Print shops keep asking us for something that takes the lifting off their people. I want a six-axis robot arm with a gripper that picks up a batch of loose printed sheets and lays it on a pile on a Euro pallet (EN 13698-1). The sheets are 1,035 x 680 mm. Batches are 5 to 50 mm thick and never over 25 kg, and they should land within 5 mm of the pile's edges, one every 15 seconds, two shifts a day.

The arm has to reach 2,700 mm to the wrist centre and carry 180 kg at the flange, gripper included. Pallets may stand on any side, so it must get all the way round. Customers will hang their own tools on it too, so the flange has to be ISO 9409-1-160-6-M10. The halls are full of paper dust, and one drop of oil spoils a pile. If power or air fails, nothing may fall. The hall gives us 400 V three-phase, up to 10 kW, and air at 6 bar. The control cabinet stands apart and isn't part of this job. The foot gets bolted to concrete and may cover 1.4 x 1.4 m, sockets included. The whole thing must stay under 2,000 kg, because that's what the usual crane lifts. Design it to ISO 10218-1.

We'll build 100 a year, to order. We're a machine builder with a sand foundry and a machine shop. There's no money for dies or permanent moulds at that number, and only a handful of fitters for assembly. Aim for 60,000 euros in parts and labour, without the cabinet.

---

**1. What the shoulder must hold**

At full stretch the flange is 1,250 + 1,101 + 230 = 2,581 mm from the shoulder. The payload alone gives 180 x 9.81 x 2.58 = 4,560 N m. With the arm's estimated weight it is about 11,000 N m. This moment decides most of the arm.

The shoulder stands 350 mm ahead of axis 1, so reach is 350 + 1,250 + 1,101 = 2,701 mm.

**2. Wrist motors behind the elbow**

Three 12 kg motors at the wrist would load the elbow with 36 x 9.81 x 1.1 = 390 N m. Stacked behind it, they pull about 150 N m the other way. The price is three concentric shafts, four toothed belts and mitre gears, and the controller must correct the coupling between the axes.

**3. A gas-loaded cylinder carries the shoulder**

Without help, axis 2 would need more than twice the lasting torque of the motor that suits axes 1 and 3. A counterbalance pulling 34 kN on a 194 mm lever gives 6,600 N m with the link arm level.

- A coil spring loses. The pull runs only 55 mm outside the hubs. Even 130 mm across, a spring for 34 kN and 223 mm of travel at 700 MPa needs 26 mm wire and 27 coils, 700 mm when solid. The pins come within 596 mm of each other.
- A 50/25 cylinder with two 0.75 l accumulators fits, and one motor size then serves axes 1 to 3. That saves cost and power.

**4. Torque, axis by axis**

| Axis | Load | Drive, rated / peak | Reducer rating |
|---|---|---|---|
| 1 | about 3,900 kg m² with the motor's rotor; 95°/s in 0.54 s at peak | 4,800 / 12,000 N m | 4,900 |
| 2 | 11,000 - 6,600 = 4,400 N m with the link arm level | 5,100 / 13,700 | 7,000 |
| 3 | 2,350 payload + about 1,150 arm = 3,500 | 4,400 / 11,000 | 4,900 |
| 4, 5 | 940 from 180 kg at 0.53 m + about 40 from the wrist itself = 980 | 1,000 / 2,400 | 1,100 |
| 6 | 180 kg at 0.33 m = 580 | 600 / 1,400 | 600 |

The load's centre may therefore lie up to 0.53 m from the wrist centre and 0.33 m from axis 6. Peaks exceed the reducers' lasting ratings, so their short-time limits and life need confirming. Each reducer's two angular-contact bearings carry the next link, so no separate joint bearings are needed at axes 1 to 3.

If the counterbalance loses pressure, the brake still holds axis 2: 53 x 231 = 12,200 N m against 11,000. The reducer then bears more than its lasting 7,000, so its short-time limit must allow that. A tenth to spare is too little over people's heads: before release motor 2 needs a stronger brake, sized to stop the loaded arm from full speed without the counterbalance. That makes the motor longer and loads the reducer harder. Still to be worked out are its torque, braking angle and heat, and what such a stop does to the reducer and the floor anchors.

The elbow folds to 141°. With the link arm raised, the wrist can reach the column from about 157° on, and at full speed and load the buffer yields some 40 mm, or 11° at its radius of 208 mm. The lug meets it at 143°, so the arm comes to rest at about 154°. A fold to 155° would let it run on to 168°.

**5. Iron below, aluminium above**

Base, column and foundation ring are ductile iron, because their weight loads neither shoulder nor elbow. Link arm, forearm, wrist fork and swing housing are A356; iron would weigh about 2.7 times as much. All are sand castings. Patterns and cores suit 100 a year, while dies are ruled out. They ask for draft, 4 mm of stock on machined faces and cored rooms for gears and lines.

Only six M12 screws can be reached at the fork adapter. Two 12 mm hardened pins at 62 mm radius back up their friction. At an estimated 8 kN each they carry 1,000 of the 2,400 N m peak.

**6. All the way round, with lines inside**

The harness rises through a tube of 100 mm bore in axis 1. At ±185° it twists over 700 mm, or 264° per metre, so the motor lines there are loose flexible cores.

A fixed stop would block the arm before a full turn. A dog under the column instead takes along the lug of a loose ring, which swings 27° each way before its buffer meets the base.

**7. Holding limp paper by two corners**

- A full-width fork would have to withdraw 680 mm, with slides to match.
- Four corner clamps need two more slides, swivels and jaws.
- Two clamps on opposite corners need 250 mm slides. The batch sags between them, so its middle lands first.

The clamps tilt 30° with the sag. Half of 25 kg then pulls 123 / sin 30° = 245 N along the sheets. A 50 mm jaw cylinder presses with 1,060 N; at a friction of 0.2 on two faces that holds 424 N. The pull acts 58 mm below the swivel at a 40 mm batch: 14 N m against the actuator's 18. Both sums are for a batch at rest; what the arm's acceleration adds is still to be worked out, and limits how fast it may swing with paper.

The jaws close with the slides partly out, and the slides then move in to give slack. A foot on a 250 mm cylinder holds the batch down while the fingers leave.

**8. No oil on the sheets**

The cable tube's lower end runs in a shaft seal, which shuts the axis 1 oil bath at its lowest point. Reducers sit on O-rings. Caps close the carrier bores of axes 2, 3 and 6, and the wrist's mitre gears run in sealed baths. Belt covers and a bellows on the counterbalance rod keep dust out.

**Making**

- Castings: milled, with hole patterns drilled in jigs where they suit.
- Centre gear and pinion: 42CrMo4, turned and hobbed, module 3, 98 and 22 teeth.
- Long shafts: sawn from ground hardened shafting, with keyseats milled.
- Wrist cartridges and short shafts: C45, turned; seal tracks hardened and ground.
- Stops, gripper beams, clamp bodies and hangers: lengths of flat bar, drilled and tapped. Stock sizes save milling.
- Brackets, gripper walls and covers: laser-cut, bent where needed.
- Floor beams: 160 x 120 x 10 tube with welded pads and end pieces.

**Bought**

Six motors in two sizes, six cycloidal reducers, counterbalance, bearings, seals, belts, pulleys, mitre gears, buffers, rails, air cylinders, swivels, valve terminal, energy chains, hose retractor and rotary feed-through.

**Lines**

Each motor has one power and one resolver cable. The power cables branch off at the harness post, and the resolver cables come from a box on the column; those for the upper axes run inside the link arm and loop round the elbow. A sprung retractor takes up hose slack over the wrist. The feed-through under the flange keeps axis 6 from winding up the air and bus lines.

**Assembly and service**

1. Anchor the beams and screw on the ring.
2. Press the cable tube into the bare column; add reducer 1, dog, drag ring and base. Crane the unit on by three M20 eyebolts.
3. Fit the axis 1 motor, reducer 2 and then its motor, link arm and counterbalance.
4. Build the forearm on the bench with its axis 3 drive, and bolt it on.
5. Add wrist shafts, reducer 4 and fork. Tension the rear belts before the middle motor plate shuts the room, then fit the swing housing.
6. Fit the feed-through, draw in the harness, bolt on the gripper, close the caps, fill with oil and zero each axis with its gauge cartridge.

The wrist belts lie under screwed covers; for the rear belts the middle motor and its plate come off. The wrist doesn't come off as one unit, so work on its gears takes longer.

**Check against the brief**

- Reach: met, 2,701 mm.
- 180 kg: to be tested. By estimate axes 2 to 6 have under a tenth of static torque to spare within the limits under 4. Axis 2 has next to none: with the link arm level and the load's centre farthest out it needs 4,400 + 530 = 4,930 of 5,100 N m, and with the link arm raised about 25° and the forearm level roughly all 5,100, as the counterbalance then pulls less. These loads must be worked out again from weighed parts, for axis 2 at every angle; reducer peaks and two-shift life are open too.
- All round: met, 370°.
- 15 s cycle: to be tested. A 90° swing takes about 1.5 s.
- Batch thickness: met, jaws open from 2 to 62 mm.
- Grip on 25 kg and landing within 5 mm: to be tested. There are no encoders on the outputs, so flex and reducer play count.
- Nothing falls: missed; brake and jaws must be changed first, and then tested. By calculation the brake on axis 2 holds the arm at rest, with about a tenth to spare if the counterbalance has failed, or half that with the load's centre farthest out; stopping from full speed takes more. Grip after air loss relies on check valves. Trapped air leaks, so each jaw cylinder must get a rod lock that a spring closes when air or power fails. Still to be checked are its room above the level clamp and the grip left once the paper settles.
- Oil and dust: to be tested.
- 10 kW: estimated 7.3 kW, to be tested.
- Foot: met, about 1,190 x 1,160 mm with sockets. Its eight M20 bonded anchors pull an estimated 8 kN each at axis 2's peak; the hall's concrete must be checked for that.
- Under 2,000 kg: 1,740 kg by adding up the pieces; to be weighed.
- Flange: met, six M10 on a 160 mm circle, 100 mm pilot, 10 mm pin.
- Pallet: met, the sheets' 1,035 x 680 mm fit on 1,200 x 800.
- 400 V and 6 bar: met, motors and air cylinders are rated for them.
- ISO 10218-1: brakes and end stops are provided, but the brake on axis 2 falls short if the counterbalance fails; assessment to be done with the cabinet.
- 60,000 euros: not costed. Two motor sizes, sand castings and stock bar serve it. Parts and labour must be priced before release, and the hours counted that 100 a year ask of a handful of fitters.

Known weak spots: near the ends of axis 5 the gripper box can meet the arm, so motion limits must prevent it. They must also keep the folded arm clear while the link arm lies low, for there the wrist can meet the column or the floor before the elbow stop acts. The model still has the weaker brake on motor 2, and it lacks the rod locks on the jaw cylinders. The link arm's lower corners may hold small shrink holes, so each casting is X-rayed there before milling.

design.py (build123d, millimetres) builds the pieces and their assembly, and ends with product, the parts list, where each made piece names the folder of its shop programs. Its other words: bodies: what moves as one, the first standing still; joins: how the copies of a body hold; joints: a tree, each at 0 in the pose drawn; stops: copies that meet at the end of a range; loops: pins that close a linkage; couples: gears, screws, belts and cables; followers: pushed along until they touch; springs: their two ends; order: each copy with the way it comes from, and how far; show: about six seconds of the product at work; stands: false if it is held, hung or bolted down; mounted: what a wall, door or bench holds; beside: lies by the product; pushed: stays until it is moved on; yearly: how many are made in a year; spec: the ratings, loads, sizes and flows of such a product; drives: what moves each axis; tools: tool points with their payload; harnesses: wires and cables with their ends, holds and runs, cut to length. Part 1 of 6:

FILE: design.py
"""Six-axis robot, 180 kg and 2700 mm, with a two-corner gripper that lays batches of paper on a pallet."""

import functools
import math
from bisect import bisect
from collections import namedtuple
from itertools import accumulate

from build123d import *


# ------------------------------------------------------------------ patterns and records

WAYS = {"+X": (1, 0, 0), "-X": (-1, 0, 0), "+Y": (0, 1, 0), "-Y": (0, -1, 0), "+Z": (0, 0, 1), "-Z": (0, 0, -1)}
PITCH = {3: 0.5, 4: 0.7, 5: 0.8, 6: 1, 8: 1.25, 10: 1.5, 12: 1.75, 16: 2, 18: 1, 20: 2.5, 22: 1.5, 24: 3}
CLEAR = {3: 3.4, 4: 4.5, 5: 5.5, 6: 6.6, 8: 9, 10: 11, 12: 13.5, 16: 17.5, 20: 22, 24: 25}  # ISO 273
SINK = {5: 10, 6: 11, 8: 14, 10: 18, 12: 20, 16: 26, 20: 33}  # counterbores for ISO 4762 heads
WASHERS = {10: (10.5, 20, 2), 12: (13, 24, 2.5), 16: (17, 30, 3), 20: (21, 37, 3)}  # ISO 7089
CIRCLIPS = {18: (17, 1.3, 1.2, 2.4), 35: (34, 0.8, 0.64, 2.2), 50: (47, 2.15, 2, 5.1)}  # DIN 471, or a spiral ring: groove and its width, thick, wide
SPIRAL_RING = 35
UP, DOWN = (Align.CENTER, Align.CENTER, Align.MIN), (Align.CENTER, Align.CENTER, Align.MAX)
PLAY, TIGHT, LEAD_IN, STOCK = 0.04, 0.03, 0.8, 4  # on a pilot, in a press fit, at a seat's mouth, on a cast face
CAST_ROUND = 3  # on cast edges that a hand meets
HUB_FIT = 0.01  # on the radius of a keyed hub, which is warmed, pushed on and held by a set screw
MOTOR_FIT = 0.015  # the gap for retaining compound in a hub that slides onto a motor's keyed shaft, so that no press bears on the motor's bearings
# Screws are class 10.9, fitted with medium thread lock. Motor flanges, caps, covers, cartridges, the gland plate and the lid are bedded in flange sealant.

# Holes go down from the plane "at". kind: drill, flat, ream or tap; sink: a counterbore's diameter and depth (0: countersunk).
Holes = namedtuple("Holes", "name at points d depth kind through sink pitch", defaults=("drill", True, None, 0))
# A pocket stands on its floor "at", inside a band laid round its circles (x, y, r).
# cored: the radius that is open beforehand; island: the radius that stays; seat: it fits, and has a lead-in.
Pocket = namedtuple("Pocket", "name at circles height cored seat island", defaults=(0, False, 0))


def on(way, x=0, y=0, z=0, turn=0):
    """A frame at x, y, z whose Z points that way."""
    return Location(Plane((x, y, z), WAYS["+Z" if "X" in way else "+X"], WAYS[way])) * Rot(0, 0, turn)


def polar(radius, angle, x=0, y=0):
    return (x + radius * math.cos(math.radians(angle)), y + radius * math.sin(math.radians(angle)))


def ring(count, radius, start=None):
    return [polar(radius, (180 / count if start is None else start) + 360 * k / count) for k in range(count)]


def corners(x, y):
    return [(x, y), (-x, y), (-x, -y), (x, -y)]


def pair(x, y=0):
    return [(x, y), (-x, -y)]


def disc(radius):
    return [(0, 0, radius)]


def around(points, radius):
    return [(*p, radius) for p in points]


def tapped(name, at, points, d, depth, through=False, pitch=None):
    return Holes(name, at, points, d, depth, "tap", through, pitch=pitch or PITCH[d])


def bolted(name, at, points, d, depth, sunk=0):
    return Holes(name, at, points, CLEAR[d], depth, sink=(SINK[d], sunk) if sunk else None)


def countersunk(name, at, points, d, depth):
    return Holes(name, at, points, CLEAR[d], depth, sink=(2.24 * d, 0))  # ISO 10642


def clamping(at, points, depth):
    """Holes by which a large casting is screwed to the machine's table"""
    return Holes("clamping holes", at, points, 7, depth)


def from_behind(holes):
    """The same holes, made from their far end."""
    return holes._replace(at=holes.at * on("-Z", z=-holes.depth), points=[(x, -y) for x, y in holes.points])


def chamfered(*points):
    """A profile (r, z) whose corners with a third number are broken by that much."""
    out = []
    for before, point, after in zip(points[-1:] + points[:-1], points, points[1:] + points[:1]):
        for other in (before, after) if len(point) > 2 else ():
            share = point[2] / math.dist(point[:2], other[:2])
            out.append(tuple(p + (q - p) * share for p, q in zip(point[:2], other)))
        if len(point) == 2:
            out.append(point)
    return out


CENTRE = [(0, 0)]

# An axis is zeroed where the pin of a gauge cartridge on one link, pushed in by a dial gauge, sinks deepest into a notch in the other:
# A2 at -90, A3 at 90, the others at 0. A gauge's frame lies on the notched face
GAUGE_GAP, GAUGE_PIN, GAUGE_PITCH, GAUGE_LENGTHS = 1, 3, 1, {"Gauge cartridge": 28, "Long gauge cartridge": 40}


def notch(at):
    return Holes("zero notch", at, CENTRE, 2, 3, through=False, sink=(6, 0))


def gauge_seat(at, near, far):
    return tapped("gauge", at * Pos(0, 0, far), CENTRE, 10, far - near, True, GAUGE_PITCH)


# A stop block stands on the X of its frame, from the radius inner outward. Its ends lie "off" short of the rays at +-half,
# which the other link's lug reaches 2 degrees past the axis's range; reach and levels: where along them and how high its buffers sit;
# screws and pin: from its inner side
Stop = namedtuple("Stop", "at half off inner high reach buffer levels wide sunk screws pin", defaults=(0, "", (), 50, 26, [(25, 45), (25, -45)], 25))
# An overrun of links, load and rotor at full speed and reach squeezes a polyurethane buffer to about half its length.
Buffer = namedtuple("Buffer", "stud thread radius length shore")
BUFFERS = {"Base buffer": Buffer(12, 18, 50, 125, 90), "Shoulder buffer": Buffer(12, 18, 40, 100, 90), "Buffer": Buffer(10, 12, 31.5, 80, 95)}
BUFFER1, BUFFER2, BUFFER3 = BUFFERS.values()
FOOT_HORN_HALF, HEAD_HORN_HALF, STOP_THREAD, STOP_PIN = 25, 18.5, 36, 25


def stop_corners(stop, margin=0):
    slant = math.radians(stop.half)
    near, far = ((x, (x * math.sin(slant) - stop.off) / math.cos(slant) - margin) for x in (stop.inner + margin, stop.inner + stop.wide - margin))
    return [(near[0], -near[1]), (far[0], -far[1]), far, near]


def buffer_tap(at, buffer):
    return tapped("buffer", at, CENTRE, buffer.stud, buffer.thread + 3)


def stop_cuts(stop):
    cuts = [bolted("screws", Pos(stop.inner, 0, stop.high), stop.screws, 20, stop.high, stop.sunk), Holes("pin", on("-Z", stop.inner + stop.pin), CENTRE, 20, STOP_PIN + 2, "ream", False)]
    seats = [Rot(0, 0, s * stop.half) * on(way, stop.reach, -s * stop.off, z) for s, way in ((1, "+Y"), (-1, "-Y")) for z in stop.levels]
    return cuts + [buffer_tap(at, BUFFERS[stop.buffer]) for at in seats]


def stop_seat(stop):
    """The holes in the casting that a stop block stands on."""
    at = stop.at * Pos(stop.inner, 0)
    return [tapped("stop screws", at, stop.screws, 20, STOP_THREAD + 4), Holes("stop pin", at, [(stop.pin, 0)], 20, STOP_PIN, "ream", False)]


# ------------------------------------------------------------------ axes
# In each link's frame X points forward, Y to the robot's left and Z up.

RISER, SHOULDER_OUT, SHOULDER_UP = 240, 350, 750
LINK_LENGTH, ARM_LENGTH, ARM_DROP, WRIST_LENGTH = 1250, 1100, 55, 230
POSE = {"A1": 0, "A2": -59, "A3": 101, "A4": 0, "A5": 48, "A6": 7}
RANGE = {"A1": (-185, 185), "A2": (-146, 0), "A3": (-119, 141), "A4": (-350, 350), "A5": (-125, 125), "A6": (-350, 350)}
# Near the ends of A5 the gripper's box meets the arm; the program has to keep it clear.
# With the link arm raised, A3 ends early enough for its buffer to stop the arm from full speed before the wrist can reach the column, at about 157.
# With the link arm low the wrist can meet column or floor sooner; there too the program has to keep it clear.

BASE = Pos(0, 0, RISER) * Rot(0, 0, -90)
LINK = BASE * Pos(SHOULDER_OUT, 0, SHOULDER_UP) * Rot(0, POSE["A2"], 0)
ARM = LINK * Pos(LINK_LENGTH, 0, 0) * Rot(0, POSE["A3"], 0)
FORK = ARM * Pos(ARM_LENGTH, 0, -ARM_DROP)
SWING = FORK * Rot(0, POSE["A5"], 0)
GRIP = Pos((SWING * Pos(WRIST_LENGTH, 0, 0)).position) * Rot(0, 0, -POSE["A6"])
LINK_SIDE = LINK * on("-Y")  # the link arm is drawn lying on its inner side

# ------------------------------------------------------------------ drives

# A reducer stands with its flange on its housing (z = 0); spigot goes down into that, front and nose lead up to the
# output face. Radii: rim, pilot, race (case bore), carrier, bore (carrier's), hollow (input's). Insides
Reducer = namedtuple("Reducer", "rim flange spigot front nose pilot race carrier bore hollow case_screw case_holes out_screw out_holes ratio")
WRIST_HOLES = [polar(58, side + a) for side in (0, 180) for a in (-30, 0, 30)]  # the six that the steel fork adapter takes
GEAR1 = Reducer(260, 60, 40, 50, 12, 225, 205, 180, 75, 60, 16, ring(12, 244), 16, ring(12, 140), 49)
GEAR2 = Reducer(230, 70, 8, 70, 10, 195, 180, 160, 30, 16, 16, ring(16, 213), 20, ring(12, 116), 231)
GEAR3 = Reducer(165, 40, 8, 60, 10, 140, 129, 115, 28, 16, 12, ring(16, 152), 16, ring(12, 92), 249)
GEAR45 = Reducer(108, 22, 36, 0, 6, 88, 82, 74, 31, 25, 8, ring(12, 98), 12, ring(12, 58, 0), 119)
GEAR6 = Reducer(96, 24, 40, 0, 8, 76, 70, 63, 20, 9, 8, ring(8, 86), 10, ring(8, 39), 89)
GEAR2_BACK = 24  # the shoulder reducer's own motor flange
CAPPED = {"A2": GEAR2, "A3": GEAR3, "A6": GEAR6}  # a sealing cap in the carrier's bore keeps their oil in
CORD, GROOVE_DEPTH, GROOVE_WIDTH, GROOVE_AT = 2.5, 2, 3.2, -4.2  # the O-ring on a reducer's spigot
# Only six of its twelve screws can be reached at axis 4. Two pins take what their friction leaves of the peak torque, 8 kN each on an oily face.
# They are pressed into the bare adapter. Their diamond ends, relieved toward the axis, slide into the carrier, so that the pilot centres the adapter on any reducer
CARRIER_PIN_TURN, CARRIER_PIN, CARRIER_PIN_SEATED = 75, 32, 16
CARRIER_PINS = Holes("carrier pins", Pos(0, 0, GEAR45.flange + GEAR45.nose), ring(2, 62, CARRIER_PIN_TURN), 12, CARRIER_PIN - CARRIER_PIN_SEATED + 2, "ream", False)
# Two shaft seals on the outer shaft keep the oil of axis 4 in: one in the carrier's bore, one in a plate behind the reducer
OUTER_SEAL, SEAL_PLATE = (50, 62, 7), 10
SEAL_PLATE_DEPTH = GEAR45.spigot + SEAL_PLATE + 0.2
SEAL_PLATE_PROFILE = chamfered(
    (27, 0), (GEAR45.pilot - PLAY, 0, 1), (GEAR45.pilot - PLAY, SEAL_PLATE, 0.5), (OUTER_SEAL[1] / 2, SEAL_PLATE, LEAD_IN), (OUTER_SEAL[1] / 2, 2), (27, 2),
)
RUNNING_GAP = 3  # between a reducer's case and the link that it turns
GAUGE_HOLDER, GAUGE_REACH, GAUGE_STEP = (40, 20, 15), 24, 6
GAUGE_HOLDER_SCREWS = bolted("screws", Pos(0, 0, GAUGE_HOLDER[2]), pair(0, 5), 5, GAUGE_HOLDER[2])
GAUGE_HOLDER_CUTS = [
    GAUGE_HOLDER_SCREWS,
    gauge_seat(Pos(GAUGE_REACH, 0), 0, GAUGE_HOLDER[2]),
    Pocket("step", on("-Z", GAUGE_REACH - 1, 0, GAUGE_STEP), around(pair(0, 12), 14), GAUGE_STEP),
]


def ring_groove(radius, z):
    """For an O-ring that seals in a bore of that radius: the groove's radius, from, to."""
    return (radius - GROOVE_DEPTH, z - GROOVE_WIDTH / 2, z + GROOVE_WIDTH / 2)


SEAL_PLATE_GROOVE = ring_groove(GEAR45.pilot, SEAL_PLATE / 2)


def holder_seat(gear):
    """The flat on a wrist reducer's rim that takes the gauge holder."""
    return Rot(0, 0, 90 if gear is GEAR6 else 180) * on("+X", gear.rim - 1, 0, gear.flange / 2)


def rim_notch(gear, rim):
    """Where that gauge meets the rim of the piece which the reducer turns."""
    return holder_seat(gear) * Pos(GAUGE_REACH, 0, rim - gear.rim + 1)


# A motor stands on its flange, shaft down. Insides
Motor = namedtuple("Motor", "side length plate pilot screw holes shaft reach key rotor")
LARGE = Motor(190, 250, 16, 90, 12, ring(4, 107.5), 16, 58, 10, 52)
SMALL = Motor(140, 215, 13, 55, 10, ring(4, 82.5), 12, 58, 8, 37)
# The large motor's flange is a wall of the oil bath at axes 1 and 2, so a greased shaft seal DIN 3760 sits in its spigot
MOTOR_SEAL, MOTOR_SEAL_AT = (2 * LARGE.shaft, 52, 7), -4
KEYS = {"Key": (16, 6, 4, 2.5), "Large key": (32, 10, 8, 5), "Wide key": (36, 14, 6, 3), "Long key": (40, 6, 6, 3.5)}  # DIN 6885: length, width, height, depth in the shaft
# The wide keys drive the reducers of axes 4 and 5, the long one that of axis 6; the motor's 30 N m press their flanks with 28 and 39 MPa.

# ------------------------------------------------------------------ foundation and base

RING_RADIUS, RING_HEIGHT, RING_PARTING = 535, 80, -26
# Each floor beam is welded up from a tube, two pads for the ring, and at each end an end plate and a foot plate.
# Eight M20 bonded anchors, drilled through the foot plates, pull 8 kN each at the peak torque of axis 2
FOOT_PLATE, END_PLATE, RING_PAD = (200, 200, 20), (180, 130, 10), (100, 100, 20)
BEAM_WIDE, BEAM_HIGH, BEAM_WALL, BEAM_LENGTH, BEAM_AT = 160, RISER - RING_HEIGHT - FOOT_PLATE[2] - RING_PAD[2], 10, 960, 290
ANCHORS = [polar(410, quarter + a) for quarter in (45, 135, 225, 315) for a in (-11, 11)]
BASE_PINS = ring(2, 410, 105)
RING_FEET = corners(BEAM_AT, BEAM_AT)
RING_HOLES = [(x + k * math.copysign(20, x), y + k * math.copysign(20, y)) for x, y in RING_FEET for k in (-1, 0, 1)]
BEAM_CUTS = [bolted("room for the tap", Pos(-BEAM_AT, 0, BEAM_HIGH / 2), [(x, y) for x, y in RING_HOLES if x > 0], 16, BEAM_WALL)]
RING_PAD_CUTS = [
    Pocket("seat", Pos(0, 0, RING_PAD[2]), around(corners(30, 30), 32), 5),
    tapped("ring screws", Pos(0, 0, RING_PAD[2]), [(x - BEAM_AT, y - BEAM_AT) for x, y in RING_HOLES[:3]], 12, RING_PAD[2], True),
]
FLOOR_ANCHORS = bolted("floor anchors", Pos(0, 0, FOOT_PLATE[2]), [(60, 55), (-60, 55)], 20, FOOT_PLATE[2])
END_PLATE_VENT = Holes("vent", Pos(0, 0, END_PLATE[2]), [(0, 20 - END_PLATE[1] / 2)], 12, END_PLATE[2])
RING_SCREWS = bolted("beam screws", Pos(), RING_HOLES, 12, RING_HEIGHT, 40)
RING_CLAMPING = clamping(Pos(0, 0, -10), ring(8, 330), -10 - RING_PARTING)
RING_CUTS = [
    RING_CLAMPING,
    *[Pocket("foot", on("-Z", x, y, -RING_HEIGHT), around(pair(x / 9, -y / 9), 18), STOCK) for x, y in RING_FEET],
    Pocket("top", Pos(), disc(515), STOCK, 340),
    RING_SCREWS,
    tapped("anchor bolts", Pos(), ANCHORS, 24, 36),
    Holes("pins", Pos(), BASE_PINS, 16, 24, "ream", False),
]

BASE_RADIUS, BASE_WEB, BASE_LEDGE, BASE_BOSS, BASE_VAULT, BASE_DECK = 503, 14, 28, 40, 105, 140
GUARD_RADIUS, GUARD_SHEET, GUARD_HEIGHT, GUARD_ARC, GUARD_SCREW_UP, GUARD_HOLE = 478, 2, 226, 164, 15, 7.5
GUARD_SCREWS, GUARD_MIDDLE = (-75, -25, 25, 75), 82.2  # angles from the middle of a half; where that middle lies
CLAMP_HIGH, CLAMP_FOOT, CLAMP_HOLES = 48, 12, pair(0, 56)
BASE_CLAMP, BASE_EARTH = Pos(-320, 0, BASE_LEDGE), Pos(-400, -130, BASE_LEDGE)
# Axis 1 turns more than once round: its dog takes the lug of a drag ring along, until a buffer on that meets a buttress of the base.
# The ring runs greased on the base's hub, shut in between a shoulder and the reducer's case
DRAG, DRAG_SEAT, DRAG_RADIUS, DRAG_THICK, DRAG_LUG, DRAG_REACH, DRAG_SWING = Pos(0, 0, 120) * Rot(0, 0, 45), 194, 218, 30, 30, 385, 27
DRAG_WEB, DRAG_TIP = DRAG_REACH - BUFFER1.radius - 5, DRAG_REACH + BUFFER1.radius  # where the ring's web has narrowed to the lug, and where that ends
DRAG_BLOCK = (165, 2 * DRAG_LUG, 80)
DRAG_BORE = Pocket("bore", Pos(0, 0, -0.5), disc(DRAG_SEAT + 0.1), DRAG_THICK + 0.5, DRAG_SEAT - 3, True)
DRAG_CUTS = [clamping(Pos(0, 0, DRAG_THICK), ring(6, (DRAG_SEAT + DRAG_RADIUS) / 2), DRAG_THICK), DRAG_BORE]
DRAG_BLOCK_AT = DRAG * Pos(DRAG_TIP - DRAG_BLOCK[0] / 2, 0, DRAG_THICK)
DRAG_BUFFERS = [buffer_tap(on(way, DRAG_BLOCK[0] / 2 - BUFFER1.radius, s * DRAG_LUG, (DRAG_BLOCK[2] - DRAG_THICK) / 2), BUFFER1) for s, way in ((1, "+Y"), (-1, "-Y"))]
# A buttress's frame lies under the buffer's middle, with X leading into it. Its rows: height, face, back, outer and inner side. A sill ties the two together.
BUTTRESSES = [DRAG * Rot(0, 0, s * DRAG_SWING) * Pos(DRAG_REACH, s * (DRAG_LUG + BUFFER1.length), -DRAG.position.Z) * Rot(0, 0, s * 90) for s in (1, -1)]
BUTTRESS_ROWS, SILL_KNEE, SILL_TOP = [(8, -3, 85, -42, 58), (222, 2.5, 46, -38, 42)], polar(350, 45), 112
GAUGE1, ZERO_POST = Pos(*polar(365, 315), 267), 183
ZERO_POST_PROFILE = chamfered((0, -ZERO_POST - 22), (10 + TIGHT / 2, -ZERO_POST - 22, 1), (10 + TIGHT / 2, -ZERO_POST), (12.5, -ZERO_POST), (12.5, 0, 2), (0, 0))
PLUG_BOX_AT, PLUG_BOX_FEET = Pos(-484, 0, BASE_LEDGE), [(-30, 146), (-30, -146)]
BASE_BOLTS = bolted("anchor bolts", Pos(0, 0, BASE_BOSS), ANCHORS, 24, BASE_BOSS)
BASE_SCREWS = bolted("carrier screws", on("-Z", z=BASE_VAULT), GEAR1.out_holes, GEAR1.out_screw, BASE_DECK - BASE_VAULT)
GUARD_TAPS = [
    tapped("guard screw", Rot(0, 0, side * GUARD_MIDDLE + a) * on("+X", GUARD_RADIUS, 0, BASE_LEDGE + GUARD_SCREW_UP), CENTRE, 6, 12)
    for side in (1, -1)
    for a in GUARD_SCREWS
]
BASE_CUTS = [
    clamping(Pos(0, 0, BASE_WEB), ring(8, 290), BASE_WEB + STOCK),
    Pocket("sole", on("-Z"), disc(BASE_RADIUS + 3), STOCK, island=340),
    Pocket("sole", PLUG_BOX_AT * on("-Z", -22, 0, -BASE_LEDGE), around(corners(24, 160), 14), STOCK),
    Pocket("screw seat", BASE_SCREWS.at, disc(160), STOCK, 56),
    BASE_SCREWS,
    Holes("pins", on("-Z"), [(x, -y) for x, y in BASE_PINS], 16, 18, "ream", False),
    Pocket("deck", Pos(0, 0, BASE_DECK + GEAR1.nose - RUNNING_GAP), disc(215), STOCK, 90),
    Pocket("carrier seat", Pos(0, 0, BASE_DECK), disc(GEAR1.carrier), GEAR1.nose - RUNNING_GAP, 56, True),
    Pocket("drag ring seat", DRAG, disc(DRAG_RADIUS + 6), DRAG_THICK, island=DRAG_SEAT),
    *[Pocket("post seat", at, disc(24), STOCK) for at in (GAUGE1 * Pos(0, 0, -ZERO_POST), BASE_EARTH)],
    Pocket("guard register", Pos(0, 0, BASE_LEDGE), disc(498), 32, island=GUARD_RADIUS),
    Pocket("box pad", PLUG_BOX_AT * Pos(-30, 0), around(corners(20, 164), 14), STOCK),
    *[Pocket("bolt seat", Pos(x, y, BASE_BOSS), disc(36), STOCK) for x, y in ANCHORS],
    Pocket("clamp pad", BASE_CLAMP, around(CLAMP_HOLES, 30), STOCK),
    BASE_BOLTS,
    tapped("clamp screws", BASE_CLAMP, CLAMP_HOLES, 8, 16),
    tapped("box screws", PLUG_BOX_AT, PLUG_BOX_FEET, 8, 16),
    *GUARD_TAPS,
    Holes("zero post", GAUGE1 * Pos(0, 0, -ZERO_POST), CENTRE, 20, 24, "ream", False),
    tapped("earth stud", BASE_EARTH, CENTRE, 6, 10),
]

PLUG_BOX, BOX_WALL = (136, 250, 180), 7  # deep, wide, high
PLUG_PANEL = on("-X", -PLUG_BOX[0], 0, PLUG_BOX[2] / 2)
PLUG_ROOM = around([(50, 86), (-50, 77), (-50, -77), (50, -86)], 32)
MOTOR_SOCKET, MOTOR_SOCKET_HOLES = PLUG_PANEL * Pos(-28, 0), corners(16, 65)  # a size 24B bulkhead housing
ROUND_SOCKETS = [(42, y) for y in (-60, 0, 60)]  # data, fieldbus, air
EARTH_STUD, EARTH_POST = (42, 98), 22  # for the site's protective conductor
PLUG_BOX_SCREWS = bolted("feet", Pos(0, 0, CLAMP_FOOT), PLUG_BOX_FEET, 8, CLAMP_FOOT)
PLUG_MOUTH, GLAND_SHEET, GLAND_HOLES = on("+X", 0, 0, PLUG_BOX[2] / 2), 3, [(80, 115), (-50, 116), (-50, -116), (80, -115)]
GLANDS = {"power": (-28, 0, 24.3, 44), "data": (12, 38, 5.8, 20), "bus": (12, 0, 6.2, 20), "air": (12, -38, 12, 20)}  # x, y, line, hole
GLAND_SCREWS = bolted("screws", Pos(0, 0, GLAND_SHEET), GLAND_HOLES, 5, GLAND_SHEET)
PLUG_BOX_CUTS = [
    Pocket("sole", on("-Z", -PLUG_BOX[0] / 2), around(corners(50, 145), 35), STOCK + 1),
    from_behind(PLUG_BOX_SCREWS)._replace(depth=CLAMP_FOOT + STOCK),
    *[Pocket("screw seat", on("+X", x - 12, y, CLAMP_FOOT + 9), around(pair(0, 9), 9), 12 - x + STOCK) for x, y in PLUG_BOX_FEET],
    Pocket("panel", PLUG_PANEL, around(corners(70, 100), 35), STOCK),
    Pocket("socket window", MOTOR_SOCKET * Pos(0, 0, -BOX_WALL - 1), around(corners(10, 48), 8), BOX_WALL + 1),
    tapped("socket screws", MOTOR_SOCKET, MOTOR_SOCKET_HOLES, 5, BOX_WALL, True),
    tapped("round sockets", PLUG_PANEL, ROUND_SOCKETS, 22, BOX_WALL, True),
    tapped("earth stud", PLUG_PANEL, [EARTH_STUD], 6, BOX_WALL, True),
    Pocket("mouth", PLUG_MOUTH, around(corners(70, 138), 35), STOCK),
    tapped("plate screws", PLUG_MOUTH, GLAND_HOLES, 5, 12),
]

# ------------------------------------------------------------------ column

TABLE_RADIUS, TABLE_UNDER, TABLE_PARTING, TABLE_PAD, DECK, GEAR_ROOM = 495, 262, 280, 304, 385, 352
MODULE, PINION_TEETH, WHEEL_TEETH, BACKLASH = 3, 22, 98, 0.15
PINION_AT, PINION_WIDTH, WHEEL_AT, WHEEL_WIDTH = 314, 56, 316, 30
WHEEL_HOLES = ring(8, 67.5)
MOTOR1_OUT = MODULE * (PINION_TEETH + WHEEL_TEETH) / 2
TUBE_RADIUS, TUBE_TRACK, TUBE_BORE, TUBE_COLLAR = 56, 55, 50, 8
# The tube runs on through a seal in the carrier's bore, which shuts the oil bath at its lowest point
TUBE_END, TUBE_LEAD, TUBE_SEAL = BASE_DECK - 6 - DECK, TUBE_TRACK - 2, 13
WHEEL_RECESS, HUB_KEYWAY = 3, 3.3
WHEEL_SCREWS = bolted("screws", Pos(0, 0, WHEEL_WIDTH), WHEEL_HOLES, 8, WHEEL_WIDTH - WHEEL_RECESS, 9)
WHEEL_TIP, PINION_TIP = (MODULE * (teeth + 2) / 2 for teeth in (WHEEL_TEETH, PINION_TEETH))
WHEEL_PROFILE = chamfered(
    (TUBE_RADIUS + 1, WHEEL_RECESS), (GEAR1.bore - 0.03, WHEEL_RECESS), (GEAR1.bore - 0.03, 0, LEAD_IN), (WHEEL_TIP - 0.05, 0), (WHEEL_TIP - 0.05, WHEEL_WIDTH), (TUBE_RADIUS + 1, WHEEL_WIDTH, 1),
)
# The pinion slides onto the motor's keyed shaft with retaining compound.
# A screw in the shaft's centre hole (DIN 332 DS) draws it home, until the washer in its recess meets the shaft's end
PINION_BORE, PINION_RECESS, PINION_WASHER = LARGE.shaft + MOTOR_FIT, (21, DECK - LARGE.reach - PINION_AT), (13, 37, 3)  # ISO 7093
SHAFT_END_TAP = tapped("centre hole", on("-Z", z=-LARGE.reach), CENTRE, 12, 28)
PINION_SCREW = bolted("screw", SHAFT_END_TAP.at * Pos(0, 0, PINION_WASHER[2]), CENTRE, SHAFT_END_TAP.d, PINION_WASHER[2])
PINION_PROFILE = chamfered(
    (PINION_BORE, PINION_RECESS[1]), PINION_RECESS, (PINION_RECESS[0], 0, LEAD_IN), (PINION_TIP - 0.05, 0, 1), (PINION_TIP - 0.05, PINION_WIDTH, 1), (PINION_BORE, PINION_WIDTH, LEAD_IN),
)
TUBE_PROFILE = chamfered(
    (TUBE_BORE, TUBE_END, 2), (TUBE_LEAD, TUBE_END), (TUBE_TRACK, TUBE_END + 5.5), (TUBE_TRACK, -34), (TUBE_RADIUS + TIGHT, -32), (TUBE_RADIUS + TIGHT, 0),
    (59.5, 0), (59.5, TUBE_COLLAR, 1), (TUBE_BORE, TUBE_COLLAR, 1),
)
BELL_FACE, BELL_RADIUS = -10, 246
BELL_ROWS = [(-14, 238, 0), (60, BELL_RADIUS, 2), (140, BELL_RADIUS, 7), (205, 236, 12), (243, 220, 14.5), (256, 202, 15)]  # y, radius, slant
BELL_ROOM = [(28, 220, 0), (70, 231, 2), (140, 231, 7), (200, 220, 12), (236, 190, 15)]
NECK_ROOM = [  # height, four corners
    (300, (282, -35), (300, -25), (295, 148), (228, 160)), (368, (264, -6), (298, 4), (295, 150), (216, 160)),
    (410, (200, 28), (308, 28), (308, 152), (196, 156)), (590, (238, 58), (432, 66), (432, 150), (238, 150)),
]
SEAT1, SEAT2 = on("-Z", z=TABLE_UNDER), on("-Y", SHOULDER_OUT, BELL_FACE, SHOULDER_UP)
MOTOR1 = Pos(-MOTOR1_OUT, 0, DECK)
MOTOR2 = on("+Y", SHOULDER_OUT, BELL_FACE + GEAR2.spigot + GEAR2_BACK, SHOULDER_UP, 180)
TAIL, TAIL_FACE, PIN_RADIUS, PIN_DEPTH = (-430, 590), 330, 25, 70
TAIL_SEAT, PIN_HOLES = on("-Y", TAIL[0], -TAIL_FACE, TAIL[1]), [polar(44, 60 * k) for k in range(-2, 3)]
# The counterbalance pulls 34 kN at the tail; a plinth ties the tail's right cheek into the hub
PLINTH, PLINTH_TOP = [(-290, -252, 28), (-20, -252, 28), (-20, -190, 28), (-240, -100, 28)], 366
PLINTH_POCKET, PLINTH_FLOOR = [(-270, -236, 12), (-140, -236, 12), (-245, -155, 12)], 314
STOP1 = Stop(SEAT1 * Rot(0, 0, 135), 20, DRAG_LUG, 266, 100)
STOP2_RISE, STOP2_PAD = 40, 56  # its pad: before the bell's face, and behind it
STOP2 = Stop(SEAT2 * Pos(0, 0, STOP2_RISE) * Rot(0, 0, 239), 33, FOOT_HORN_HALF + BUFFER2.length, 262, 200, 284, "Shoulder buffer", (78, 160), 100, 36, [(26, 0), (79, 46), (79, -46)], 63)
TRUNK_CLAMP = Pos(90, -390, TABLE_PAD) * Rot(0, 0, -90)
RING_CLAMPS = [Rot(0, 0, a) * Pos(422, 0, TABLE_PAD) * Rot(0, 0, 90) for a in (-35, 55, 100)]
BOARD_BOX, BOARD_BOX_AT, BOARD_BOX_FEET = (380, 200, 110), Pos(-60, 400, 450), [(110, -70), (-110, -70)]
MAST, MAST_SIZE, MAST_SHEET, MAST_HEAD = Pos(0, -62, DECK) * Rot(0, 0, 90), (70, 70, 490), 10, (-70, 105, 90)  # holds the harness high over axis 1
MAST_CLAMPS, MAST_HOLES = [on("+X", z=MAST_SIZE[2] - 20), on("-X", -MAST_SHEET, 35, MAST_SIZE[2] - 70)], [(-50, y) for y in (20, -20)]
MAST_SCREWS = bolted("deck screws", Pos(0, 0, MAST_SHEET), MAST_HOLES, 8, MAST_SHEET)
MAST_CUTS = [MAST_SCREWS, *[tapped("clamp screws", at, CLAMP_HOLES, 8, MAST_SHEET, True) for at in MAST_CLAMPS]]
OIL_PLUG1 = Pos(-20, 150, DECK)
# Threads for three eyebolts DIN 580 M20: on the bell, the tail and the table. They lie round the centre of gravity, both of base and column alone
# and of the folded arm (A2 -140, A3 141, A4 90), and bear 6 kN at most under a lifting cross. In service they are plugged
LIFTING_EYES = [Pos(SHOULDER_OUT, 125, SHOULDER_UP + BELL_RADIUS + 10), Pos(TAIL[0], 212, TAIL[1] + 86), Pos(-100, -455, 320)]
LIFTING_TAPS = [tapped("lifting eyes", at, CENTRE, 20, depth, through) for at, depth, through in zip(LIFTING_EYES, (27, 32, 32), (True, False, False))]
COLUMN_CUTS = [
    clamping(Pos(0, 0, 296), [*(polar(440, a) for a in (-15, -55, -95, -115, 70, 85, 125)), polar(320, 165), polar(320, 195)], 22),
    clamping(on("-Y", y=196), [(-290, 640), (-130, 685), (30, 730), (-200, 520), (-90, 500), (20, 500), (-50, 600)], 32),
    Pocket("axis 1 face", SEAT1, disc(280), STOCK, GEAR1.pilot - STOCK),
    Pocket("dog pad", STOP1.at, around(stop_corners(STOP1), 20), STOCK),
    Pocket("axis 1 pilot", SEAT1 * Pos(0, 0, -GEAR1.spigot - 1), disc(GEAR1.pilot), GEAR1.spigot + 1, GEAR1.pilot - STOCK, True),
    tapped("axis 1 screws", SEAT1, GEAR1.case_holes, GEAR1.case_screw, 31),
    Pocket("motor face", MOTOR1, around(corners(75, 75), 32), STOCK, 36),
    Pocket("motor pilot", MOTOR1 * Pos(0, 0, -5), disc(LARGE.pilot), 5, 36, True),
    tapped("motor screws", MOTOR1, LARGE.holes, LARGE.screw, 22),
    Pocket("tube face", Pos(0, 0, DECK), disc(63), STOCK, TUBE_RADIUS - STOCK),
    Pocket("tube seat", Pos(0, 0, GEAR_ROOM - 1), disc(TUBE_RADIUS), DECK - GEAR_ROOM + 1, TUBE_RADIUS - STOCK, True),
    Pocket("post pad", MAST * Pos(-35, 0), around(corners(16, 16), 32), STOCK),
    tapped("post screws", MAST, MAST_HOLES, 8, 17),
    Pocket("plug face", OIL_PLUG1, disc(26), STOCK),
    *LIFTING_TAPS,
    tapped("oil filler", OIL_PLUG1, CENTRE, 22, DECK - GEAR_ROOM, True),
    *[tapped("clamp screws", at, CLAMP_HOLES, 8, 16) for at in (TRUNK_CLAMP, *RING_CLAMPS)],
    tapped("box screws", BOARD_BOX_AT, BOARD_BOX_FEET, 8, 16),
    gauge_seat(GAUGE1, 9, TABLE_PAD - GAUGE1.position.Z),
    Pocket("axis 2 face", SEAT2, disc(246), STOCK, GEAR2.pilot - STOCK),
    Pocket("stop pad", STOP2.at, around(stop_corners(STOP2), 14), STOCK),
    Pocket("axis 2 pilot", SEAT2 * Pos(0, 0, -40), disc(GEAR2.pilot), 40, GEAR2.pilot - STOCK, True),
    tapped("axis 2 screws", SEAT2, GEAR2.case_holes, GEAR2.case_screw, 31),
    *stop_seat(STOP1),
    *stop_seat(STOP2),
    Pocket("tail face", TAIL_SEAT, disc(66), STOCK),
    Pocket("pin seat", TAIL_SEAT * Pos(0, 0, -PIN_DEPTH), disc(PIN_RADIUS), PIN_DEPTH, PIN_RADIUS - STOCK, True),
    tapped("pin screws", TAIL_SEAT, PIN_HOLES, 10, 26),
]

BOARD, BOARD_HOLES, BOARD_AT = (200, 110, 1.6), [*corners(94, 49), *pair(0, 49)], Pos(62, 20, 24)
BOARD_SOCKETS = [*[(x, y) for x in (-72, -22, 22) for y in (44, -44)], (72, 44)]  # six resolvers and the data line
BOARD_GLAND, LID_SHEET = (-125, 30), 3
LID_HOLES = corners(BOARD_BOX[0] / 2 - 13, BOARD_BOX[1] / 2 - 13)
LID_SCREWS = bolted("screws", Pos(0, 0, LID_SHEET), LID_HOLES, 6, LID_SHEET)
BOARD_BOX_SCREWS = bolted("feet", Pos(0, 0, CLAMP_FOOT), BOARD_BOX_FEET, 8, CLAMP_FOOT)
BOARD_BOX_CUTS = [
    Pocket("sole", on("-Z"), around(corners(165, 75), 35), STOCK),
    Pocket("gland hole", on("-Z", *BOARD_GLAND, BOX_WALL + 1), disc(20), BOX_WALL + 1),
    Pocket("rim", Pos(0, 0, BOARD_BOX[2]), around(corners(165, 75), 35), STOCK),
    tapped("lid screws", Pos(0, 0, BOARD_BOX[2]), LID_HOLES, 6, 12),
    *[Pocket("board post", BOARD_AT * Pos(x, y), disc(11), STOCK) for x, y in BOARD_HOLES],
    *[Pocket("screw seat", Pos(x, y, CLAMP_FOOT), disc(14), STOCK) for x, y in BOARD_BOX_FEET],
    BOARD_BOX_SCREWS,
    tapped("board screws", BOARD_AT, BOARD_HOLES, 3, 8),
]

# ------------------------------------------------------------------ link arm and counterbalance
# Drawn with Z across the robot, outward from its middle plane. Rows: x, half width, inner side, outer side, fullness.

LINK_PARTING = 265
LINK_ROWS = [
    (0, 228, 165, 326, 4.5), (120, 216, 168, 328, 4.5), (260, 186, 184, 344, 4), (450, 158, 200, 390, 4),
    (700, 144, 210, 432, 4), (950, 144, 224, 422, 4), (1100, 150, 228, 356, 4), (1250, 158, 232, 306, 4),
]
LINK_ROOM = [
    (60, 196, 192, 304, 4.5), (260, 162, 208, 320, 4), (450, 130, 224, 366, 3.4), (700, 116, 234, 408, 3.2),
    (950, 116, 248, 396, 3.2), (1080, 126, 250, 340, 3.6), (1180, 122, 268, 316, 3.6),
]
FOOT_SEAT = GEAR2.flange + GEAR2.front + GEAR2.nose - BELL_FACE
BARREL_FACE = 118  # the forearm's face for the elbow reducer
HEAD_SEAT = BARREL_FACE + GEAR3.flange + GEAR3.front + GEAR3.nose
FOOT_WEB, HEAD_WEB, FOOT_FACE, HEAD_FACE, HEAD_SLOPE = 30, 30, 330, 322, 15
CAP_FLANGE, BUSH_RADIUS, BUSH_LENGTH, BUSH_FLANGE, BUSH_RIM = 8, 40, 24, 10, 57
# A hose's bush is split and screwed down by its flange; its ribs lie in the hose's corrugation, and its rubber star grips the cables
BUSH_SCREWS = bolted("bush screws", Pos(0, 0, BUSH_LENGTH + BUSH_FLANGE), ring(4, 49), 6, BUSH_FLANGE)
# A cap closes the cup round a reducer's screws, and its neck, offset along the link, takes the hose.
Cap = namedtuple("Cap", "at cup radius offset height")
FOOT_CAP = Cap(Pos(0, 0, FOOT_FACE), 140, 163, 76, 86)
HEAD_CAP = Cap(Pos(LINK_LENGTH, 0, HEAD_FACE) * Rot(0, HEAD_SLOPE, 180), 112, 141, 40, 76)
FOOT_HORNS, HEAD_HORN = (58, 274), 24  # degrees from the link's line
NOTCH2, NOTCH3 = (Rot(0, 0, turn) * on("+X", gear.pilot, 0, gear.flange + gear.front / 2) for gear, turn in ((GEAR2, 30), (GEAR3, 60)))  # in the reducers' cases
GAUGE2, GAUGE3 = Pos(0, 0, -BELL_FACE) * Rot(0, 0, -90) * NOTCH2, Pos(LINK_LENGTH, 0, BARREL_FACE) * Rot(0, 0, -90) * NOTCH3
LINK_EARTH = Pos(0, -78, FOOT_SEAT + FOOT_WEB)
EYE = polar(200, 102)
EYE_SEAT = Pos(*EYE, FOOT_FACE) * Rot(0, 0, math.degrees(math.atan2(EYE[1], EYE[0])))
FOOT_SCREWS = bolted("axis 2 screws", Pos(0, 0, FOOT_SEAT + FOOT_WEB), GEAR2.out_holes, GEAR2.out_screw, FOOT_WEB)
HEAD_SCREWS = bolted("axis 3 screws", Pos(LINK_LENGTH, 0, HEAD_SEAT + HEAD_WEB), GEAR3.out_holes, GEAR3.out_screw, HEAD_WEB)


def skirt_cuts(gear, x, seat):
    """Where a hub runs round its reducer's case."""
    floor = on("-Z", x, 0, seat - gear.nose + RUNNING_GAP)
    return [
        Pocket("skirt lip", floor * Pos(0, 0, gear.front), disc(gear.rim + 12), STOCK, gear.pilot - STOCK),
        Pocket("skirt", floor, disc(gear.pilot + RUNNING_GAP), gear.front, gear.carrier - 2 * STOCK),
    ]


LINK_CUTS = [
    *[clamping(holes.at * Pos(0, 0, -20) * Rot(0, slope, 0) * Pos(0, 0, 24), ring(4, radius), 40) for holes in (FOOT_SCREWS, HEAD_SCREWS) for slope, radius in ((0, 44), (HEAD_SLOPE, 20))],
    *skirt_cuts(GEAR2, 0, FOOT_SEAT),
    *skirt_cuts(GEAR3, LINK_LENGTH, HEAD_SEAT),
    Pocket("axis 2 seat", on("-Z", z=FOOT_SEAT), disc(GEAR2.carrier), GEAR2.nose - RUNNING_GAP, 60, True),
    Pocket("axis 3 seat", on("-Z", LINK_LENGTH, 0, HEAD_SEAT), disc(GEAR3.carrier), GEAR3.nose - RUNNING_GAP, 60, True),
    Pocket("foot cap seat", FOOT_CAP.at, [(0, 0, 225), (*EYE, 66)], 14, FOOT_CAP.cup),
    Pocket("head cap seat", HEAD_CAP.at, disc(HEAD_CAP.radius + 5), STOCK, HEAD_CAP.cup),
    *[Pocket("screw seat", holes.at, disc(cap.cup - 1), STOCK, 60) for holes, cap in ((FOOT_SCREWS, FOOT_CAP), (HEAD_SCREWS, HEAD_CAP))],
    Pocket("pin seat", Pos(*EYE, FOOT_FACE - PIN_DEPTH), disc(PIN_RADIUS), PIN_DEPTH, PIN_RADIUS - STOCK, True),
    FOOT_SCREWS,
    HEAD_SCREWS,
    *[tapped("cap screws", cap.at, ring(6, cap.radius - 10), 6, 14) for cap in (FOOT_CAP, HEAD_CAP)],
    tapped("pin screws", EYE_SEAT, PIN_HOLES, 10, 26),
    tapped("earth stud", LINK_EARTH, CENTRE, 6, 10),
    gauge_seat(GAUGE2, 2, 38),
    gauge_seat(GAUGE3, 2, 29),
]


def cap_cuts(cap):
    return [
        Pocket("sole", on("-Z"), disc(cap.radius + 12), STOCK, cap.radius - 33),
        Pocket("bush seat", Pos(cap.offset, 0, cap.height - BUSH_LENGTH), disc(BUSH_RADIUS), BUSH_LENGTH, BUSH_RADIUS - 3, True),
        bolted("screws", Pos(0, 0, CAP_FLANGE), ring(6, cap.radius - 10), 6, CAP_FLANGE),
        Pocket("neck", Pos(cap.offset, 0, cap.height), disc(BUSH_RIM + 4), STOCK, BUSH_RADIUS - 3),
        tapped("bush screws", Pos(cap.offset, 0, cap.height), BUSH_SCREWS.points, 6, 17),
    ]


EYE_WIDTH, PIN_COLLAR, BALANCER_BORE, BALANCER_ROD, BALANCER_BARREL = 50, 30, 25, 12.5, 400
PIN_TOP, PIN_FLANGE = PIN_COLLAR + EYE_WIDTH + 0.3, 12  # the shank takes the shear, the screwed flange the moment
PIN_PROFILE = chamfered(
    (0, 2 - PIN_DEPTH), (PIN_RADIUS + TIGHT, 2 - PIN_DEPTH, 1), (PIN_RADIUS + TIGHT, 0), (56, 0, 1), (56, PIN_FLANGE, 1), (34, PIN_FLANGE), (34, PIN_COLLAR, 1),
    (PIN_RADIUS - PLAY, PIN_COLLAR), (PIN_RADIUS - PLAY, PIN_TOP, 1), (0, PIN_TOP),
)
PIN_SCREWS = bolted("flange screws", Pos(0, 0, PIN_FLANGE), PIN_HOLES, 10, PIN_FLANGE)
PIN_CUTS = [Pocket("flat", Pos(-49, 0, -0.5), around(pair(0, 46), 14), PIN_FLANGE + 0.5), PIN_SCREWS, tapped("end screw", Pos(0, 0, PIN_TOP), CENTRE, 12, 28)]
PIN_WASHER = (34, 6)  # radius, thickness
PIN_WASHER_SCREW = bolted("screw", Pos(0, 0, PIN_WASHER[1]), CENTRE, 12, PIN_WASHER[1])
ACCUMULATOR_OFF = 116
BALANCER_PLANE = FOOT_FACE + PIN_COLLAR + EYE_WIDTH / 2 + 0.1
BALANCER_ENDS = [(BASE * Pos(TAIL[0], -BALANCER_PLANE, TAIL[1])).position, (LINK_SIDE * Pos(*EYE, BALANCER_PLANE)).position]
BALANCER_SPAN = BALANCER_ENDS[1] - BALANCER_ENDS[0]
BALANCER = Location(Plane(BALANCER_ENDS[0], BALANCER_SPAN, (-1, 0, 0)))

# ------------------------------------------------------------------ forearm
# Rows: x, underside, top, half width, fullness.

ARM_REAR, ARM_FRONT, ARM_SIDE, BULKHEAD = -285, 700, 108, -220
ARM_ROWS = [
    (ARM_REAR - STOCK, -332, 220, 84, 7), (-190, -326, 212, 84, 6), (-80, -284, 180, 86, 5), (30, -230, 156, 90, 4.5),
    (150, -190, 132, 98, 3.6), (250, -175, 92, 107, 2.5), (340, -168, 59, 113, 2), (560, -158, 48, 103, 2),
    (640, -164, 54, 109, 2), (ARM_FRONT + STOCK, -167, 57, 112, 2),
]
ARM_ROOM = [
    (-196, -306, 192, 66, 6), (-80, -264, 160, 68, 5), (30, -211, 137, 72, 4.5), (150, -173, 112, 81, 3.6),
    (250, -159, 73, 91, 2.5), (340, -152, 43, 97, 2), (560, -142, 32, 87, 2), (650, -135, 25, 80, 2),
]
SEAT3, SEAT4 = on("-Y", 0, -BARREL_FACE, 0), on("+X", ARM_FRONT, 0, -ARM_DROP)
REAR = on("-X", ARM_REAR, 0, -ARM_DROP)
MOTOR3, MOTOR3_WALL = on("+Y", 0, 54, 0, 180), 24  # sunk into the housing
STOP3 = Stop(SEAT3 * Rot(0, 0, 215), 48, HEAD_HORN_HALF + BUFFER3.length, 176, 100, 208, "Buffer", (70,), 70, 26, [(42, 45), (42, -45)], 18)
# The outer wrist motors sit on slides. Their belts are hooked on, tensioned and measured before the middle plate shuts the room.
MOTOR_PITCH, MOTOR_PLATE, SPACER = 180, (150, 160, 25), 59
SLIDE_END, SLIDE_SHEET, SLIDE_CORNER, SLIDE_GAP, BELT_TAKE_UP = 275, 20, 30, 3, 2
SLIDE_STEP = 20  # the lower slide, that of axis 4, is sunk, so that its motor's shaft runs right through the deeper pulley
MOTOR_SLIDES = [REAR * Pos(0, 0, -SLIDE_STEP) * Rot(0, 0, 180), REAR]
PLATE_HOLES, PLATE_PIN_HOLES, SLIDE_HOLES = corners(28, 66), pair(0, 67), [(94, 66), (94, -66), (263, 36), (263, -36)]
REAR_PAD, FRONT_PAD = Pos(-228, 0, 226), Pos(205, 0, 150)
CROSS_BAR_HOLES = [(45, 50), (45, -50)]
BRACKETS, BRACKET_HOLES = [on("+Y", x, ARM_SIDE, 66) for x in (-170, 205)], pair(16)
JUNCTION_SEAT, JUNCTION_HOLES = on("+Y", 165, ARM_SIDE, -60), pair(0, 40)
REAR_CLIP, CLIP_TAB = on("+Y", -264, 88, 170, -90), 30
BEARING_6003, BEARING_6004, BEARING_6007, BEARING_6010, BEARING_6012 = (17, 35, 10), (20, 42, 12), (35, 62, 14), (50, 80, 16), (60, 95, 18)
RETAINER, RETAINER_SHEET, RETAINER_SHAPE = on("-X", BULKHEAD, 0, -ARM_DROP), 3, around(pair(18), 43)  # holds the 6010's outer ring
RETAINER_SCREWS = bolted("screws", Pos(0, 0, RETAINER_SHEET), corners(48, 16), 5, RETAINER_SHEET)
ARM_CLAMPING = [
    clamping(on(way) * Pos(0, 0, ARM_SIDE + 8), [(x, z * up) for x, z in ((-190, 110), (-190, 0), (-190, -220), (300, -ARM_DROP), (470, -ARM_DROP), (640, -ARM_DROP))], 66)
    for way, up in (("-Y", 1), ("+Y", -1))
]

ARM_CUTS = [
    *ARM_CLAMPING,
    Pocket("axis 3 face", STOP3.at, [(0, 0, 175), *around(stop_corners(STOP3, 10)[1:3], 40)], STOCK),
    Pocket("axis 3 pilot", SEAT3 * Pos(0, 0, -GEAR3.spigot - 1), disc(GEAR3.pilot), GEAR3.spigot + 1, seat=True),
    Pocket("shaft seal seat", SEAT3 * Pos(0, 0, -30), disc(26), 29 - GEAR3.spigot, seat=True),
    tapped("axis 3 screws", SEAT3, GEAR3.case_holes, GEAR3.case_screw, 27),
    *stop_seat(STOP3),
    Pocket("motor face", MOTOR3, around(corners(84, 84), 13), STOCK),
    Pocket("motor pilot", MOTOR3 * Pos(0, 0, -5), disc(LARGE.pilot), 5, seat=True),
    Pocket("coupling hole", MOTOR3 * Pos(0, 0, -MOTOR3_WALL - 1), disc(29), MOTOR3_WALL - 4),
    tapped("motor screws", MOTOR3, LARGE.holes, LARGE.screw, MOTOR3_WALL, True),
    *[Pocket("bracket pad", at, around(BRACKET_HOLES, 26), STOCK) for at in BRACKETS],
    *[tapped("bracket screws", at, BRACKET_HOLES, 8, 18) for at in BRACKETS],
    Pocket("clip pad", REAR_CLIP, [(0, 0, 26), (0, CLIP_TAB, 26)], STOCK),
    tapped("clip screw", REAR_CLIP, [(0, CLIP_TAB)], 6, 12),
    Pocket("junction pad", JUNCTION_SEAT, around(JUNCTION_HOLES, 26), STOCK),
    tapped("junction screws", JUNCTION_SEAT, JUNCTION_HOLES, 8, 20),
    Pocket("rear pad", REAR_PAD, around(corners(40, 60), 32), STOCK),
    Pocket("front pad", FRONT_PAD, around(corners(45, 60), 32), STOCK),
    tapped("accessory holes", REAR_PAD, pair(0, 52), 12, 18),
    tapped("accessory holes", FRONT_PAD * Pos(-30, 0), pair(0, 52), 12, 18),
    tapped("cross bar screws", FRONT_PAD, CROSS_BAR_HOLES, 8, 20),
    Pocket("rear face", REAR, around(corners(252, 60), 32), STOCK),
    Pocket("slide step", MOTOR_SLIDES[0] * Pos(MOTOR_PLATE[0] / 2 + 104, 0), around(corners(92, 86), 12), SLIDE_STEP),
    Pocket("retainer face", RETAINER, [(x, y, r + 3) for x, y, r in RETAINER_SHAPE], 2),
    Pocket("bearing seat", RETAINER * Pos(0, 0, -BEARING_6010[2]), disc(BEARING_6010[1] / 2), BEARING_6010[2], 35, True),
    tapped("retainer screws", RETAINER, RETAINER_SCREWS.points, 5, 13),
    tapped("plate screws", REAR, PLATE_HOLES, 10, 24),
    *[tapped("slide screws", at, SLIDE_HOLES, 10, 24) for at in MOTOR_SLIDES],
    Holes("plate pins", REAR, PLATE_PIN_HOLES, 8, 14, "ream", False),
    Pocket("axis 4 face", SEAT4, disc(120), STOCK, GEAR45.pilot - STOCK),
    Pocket("axis 4 pilot", SEAT4 * Pos(0, 0, -SEAL_PLATE_DEPTH), disc(GEAR45.pilot), SEAL_PLATE_DEPTH, GEAR45.pilot - STOCK, True),
    tapped("axis 4 screws", SEAT4, GEAR45.case_holes, GEAR45.case_screw, 20),
]

PLATE_TOP, SLIDE_FACE = Pos(0, 0, MOTOR_PLATE[2]), Pos(0, 0, SLIDE_SHEET)
PLATE_SCREWS = bolted("plate screws", PLATE_TOP, PLATE_HOLES, 10, MOTOR_PLATE[2], 11)
PLATE_PINS = Holes("pins", PLATE_TOP, PLATE_PIN_HOLES, 8, MOTOR_PLATE[2], "ream")
SLIDE_SCREWS = bolted("slide screws", SLIDE_FACE, SLIDE_HOLES, 10, SLIDE_SHEET)


def motor_seat(x, thick):
    return [Pocket("motor pilot", Pos(x, 0, -0.5), disc(SMALL.pilot), thick + 0.5, seat=True), tapped("motor screws", Pos(x, 0, thick), SMALL.holes, SMALL.screw, thick, True)]


MOTOR_PLATE_CUTS = [*motor_seat(0, MOTOR_PLATE[2]), PLATE_SCREWS, PLATE_PINS]
MOTOR_SLIDE_CUTS = motor_seat(MOTOR_PITCH, SLIDE_SHEET)
MOTOR_SLIDE_CUTS += [Pocket("slot", Pos(x, y, -0.5), around(pair(BELT_TAKE_UP), SLIDE_SCREWS.d / 2), SLIDE_SHEET + 0.5) for x, y in SLIDE_SCREWS.points]
SPACER_PROFILE = chamfered(
    (50, -4), (SMALL.pilot - 1.5 * PLAY, -4, 1), (SMALL.pilot - 1.5 * PLAY, 0), (94, 0, 1), (94, SPACER, 1),
    (SMALL.pilot, SPACER, 1), (SMALL.pilot, SPACER - 6), (50, SPACER - 6),
)
SPACER_CUTS = [bolted("motor screws", Pos(0, 0, SPACER), SMALL.holes, SMALL.screw, SPACER)]
MOTOR_FLANGES = ((-MOTOR_PITCH, SLIDE_SHEET - SLIDE_STEP), (MOTOR_PITCH, SLIDE_SHEET), (0, MOTOR_PLATE[2] + SPACER))
MOTOR4, MOTOR5, MOTOR6 = (REAR * Pos(x, 0, z) * Rot(0, 0, 90) for x, z in MOTOR_FLANGES)

# Long shafts: radius, bore radius, from, to, where the keys and needle seats lie; rings: each circlip's size, the face that it holds
# and the side that it lies on; lead: how much its ends taper
SHAFT_TAPER = 3.5
Shaft = namedtuple("Shaft", "radius bore start end keys seats rings lead", defaults=((), (), 1.5))
CROSS = -204  # the wrist's cross shafts, behind axis 5
APEX = ARM_LENGTH + CROSS
PULLEY_WIDTH, PULLEY4_AT, PULLEY5_AT, ARM_TEETH, WRIST_TEETH, BELT_WIDTH, BELT_BACK = 24, -254, -280, 30, 24, 20, 2.4  # HTD 8M
NEEDLE_STEP, NEEDLE_DEPTH = 0.5, 140  # ground seats of the needle bearings HK3516 and HK1812
GEAR_BACK, HOLLOW_BACK, NOSE_BEARING = 56, 84, 63  # from the apex of the mitre gears
SMALL_SHIM, LARGE_SHIM = (18, 25, 1), (35, 42, 2)  # chosen on assembly, to set the mitre gears' mesh
SHAFT4 = Shaft(25, 20.5, PULLEY4_AT, ARM_FRONT + 26, [(PULLEY4_AT + 12, "Key"), (ARM_FRONT - 11, "Wide key")], [(PULLEY4_AT, BULKHEAD + 16)])
SHAFT4 = SHAFT4._replace(rings=[(50, BULKHEAD + BEARING_6010[2], 1), (50, BULKHEAD, -1)])
SHAFT5 = Shaft(17.5, 11.5, PULLEY5_AT, APEX - 61, [(PULLEY5_AT + 12, "Key"), (APEX - 73, "Key")], rings=[(35, APEX - HOLLOW_BACK - LARGE_SHIM[2] - BEARING_6007[2], -1)], lead=0.5)
SHAFT5 = SHAFT5._replace(seats=[(SHAFT5.start, SHAFT5.start + NEEDLE_DEPTH), (SHAFT5.end - NEEDLE_DEPTH, SHAFT5.end)])
SHAFT6 = Shaft(9, 0, -309, APEX + NOSE_BEARING + BEARING_6003[2] - 0.5, [(-296, "Key"), (APEX - 44, "Key")], rings=[(18, APEX - GEAR_BACK - SMALL_SHIM[2], -1)], lead=0.5)
SUPPORT_RING, END_WASHER = (17, 24, 1.5), (11, 3.5)  # they clamp the bearing that locates the inner shaft
END_SCREW, END_TAP = countersunk("screw", Pos(0, 0, END_WASHER[1]), CENTRE, 5, END_WASHER[1]), tapped("end screw", Pos(0, 0, SHAFT6.end), CENTRE, 5, 14)
SHAFT3 = Shaft(16, 0, -164, -6, [(-142, "Large key"), (-26, "Large key")])

# ------------------------------------------------------------------ wrist
# Rows: x, half width, half height, fullness.

ADAPTER, ADAPTER_PILOT = 17, 10
FORK_REAR = ARM_FRONT + GEAR45.flange + GEAR45.nose + ADAPTER - ARM_LENGTH
FORK_ROWS = [(FORK_REAR - STOCK, 111, 110, 2), (-332, 120, 110, 2.1), (-272, 162, 108, 2.6), (-200, 172, 106, 3), (-100, 175, 100, 4.5), (-2, 176, 101, 6), (101, 176, 101, 6)]
LEG_INNER, FLANGE_SEAT, BELT_FLOOR, LEG_OUTER, THROAT, THROAT_SLANT, THROAT_WALL = 100, 114, 125, 155, 127, 38, 18
FORK_ROOM = [(-326, 94, 84, 2.1), (-272, 128, 84, 2.6), (-200, 112, 78, 4), (-140, 106, 72, 4)]
BELT_ROOM = [(0, 0, 72), (CROSS, 0, 47)]
CORED_BELT_ROOM = [(x, y, r - STOCK) for x, y, r in BELT_ROOM]
FORK_SEAT, FORK_PILOT, FORK_HOLES = on("-X", FORK_REAR), 78, ring(12, 96)
CARTRIDGE_RADIUS, CARTRIDGE_NOSE, CARTRIDGE_TOP, CARTRIDGE_HOLES = 30, 58, 124, ring(4, 37.5)
OUTER_BEARING, WRIST_PULLEY_AT = 104, 127  # from the wrist's middle plane
COVER, COVER_SHEET, DARK_CAP = [(0, 0, 88), (CROSS, 0, 61)], 3, 86
CAP_SCREW_HOLES = [polar(80, 52 * k) for k in range(-2, 3)]
COVER_HOLES = [polar(54, a, CROSS) for a in (95, 180, 265)]
COVER_SCREWS, WRIST_CAP_SCREWS = (bolted("screws", Pos(0, 0, COVER_SHEET), points, 5, COVER_SHEET) for points in (COVER_HOLES, CAP_SCREW_HOLES))
DOME_PROFILE = [(0, 34), (26, 34), (68, 0), (DARK_CAP, 0), (DARK_CAP, COVER_SHEET), (73, COVER_SHEET), (30, 38), (0, 38)]
LEGS = ("-Y", "+Y")
FORK_PAD = Pos(-172, -120, 102) * Rot(0, 0, -12)  # for accessories
FORK_SCREWS = bolted("axis 5 screws", on("-Y", y=-LEG_INNER - 12), GEAR45.out_holes, GEAR45.out_screw, 12)
NOSE, NOSE_CAP = on("+X", CROSS + NOSE_BEARING + BEARING_6003[2]), (31, 9)  # the cap that shuts the inner shaft's bearing in
NOSE_PROFILE = chamfered((15, 0), (NOSE_CAP[0], 0, 0.5), (*NOSE_CAP, 0.5), (0, NOSE_CAP[1]), (0, 6), (15, 6))
NOSE_SCREWS = countersunk("screws", Pos(0, 0, NOSE_CAP[1]), ring(4, 24), 5, NOSE_CAP[1])
# An eccentric roller on the back of each wrist belt takes up 2 mm of its length each way; without it the belt has 8 to spare
IDLER, IDLER_RADIUS, IDLER_HUB, IDLER_HIGH = (-85, 31), 26, 15, 26
IDLER_SCREW = bolted("screw", Pos(0, 0, IDLER_HIGH), [(-4, 0)], 10, IDLER_HIGH, 11)
SWING_RADIUS, SWING_SIDE, SWING_CORE = 117, 97, 34
GAUGE5 = on("+Y", 56, SWING_SIDE)


def oil_ports(x, y, high, wall):
    """Filler and drain of an oil bath that mitre gears run in"""
    return [tapped("oil plug", on(way, x, y) * Pos(0, 0, high), CENTRE, 10, wall, True, 1)._replace(sink=(16, 4)) for way in ("+Z", "-Z")]


def throat_at(z):
    return -THROAT - abs(z) * math.tan(math.radians(THROAT_SLANT))


FORK_PLUGS, SWING_PLUGS = oil_ports(-280, 0, 109, 26), oil_ports(0, 25, SWING_RADIUS, 24)
LEG_CLAMPING = [clamping(on(way, -40) * Pos(0, 0, 96), pair(0, 140), 34) for way in ("+Z", "-Z")]  # they open into the belt rooms, and are plugged
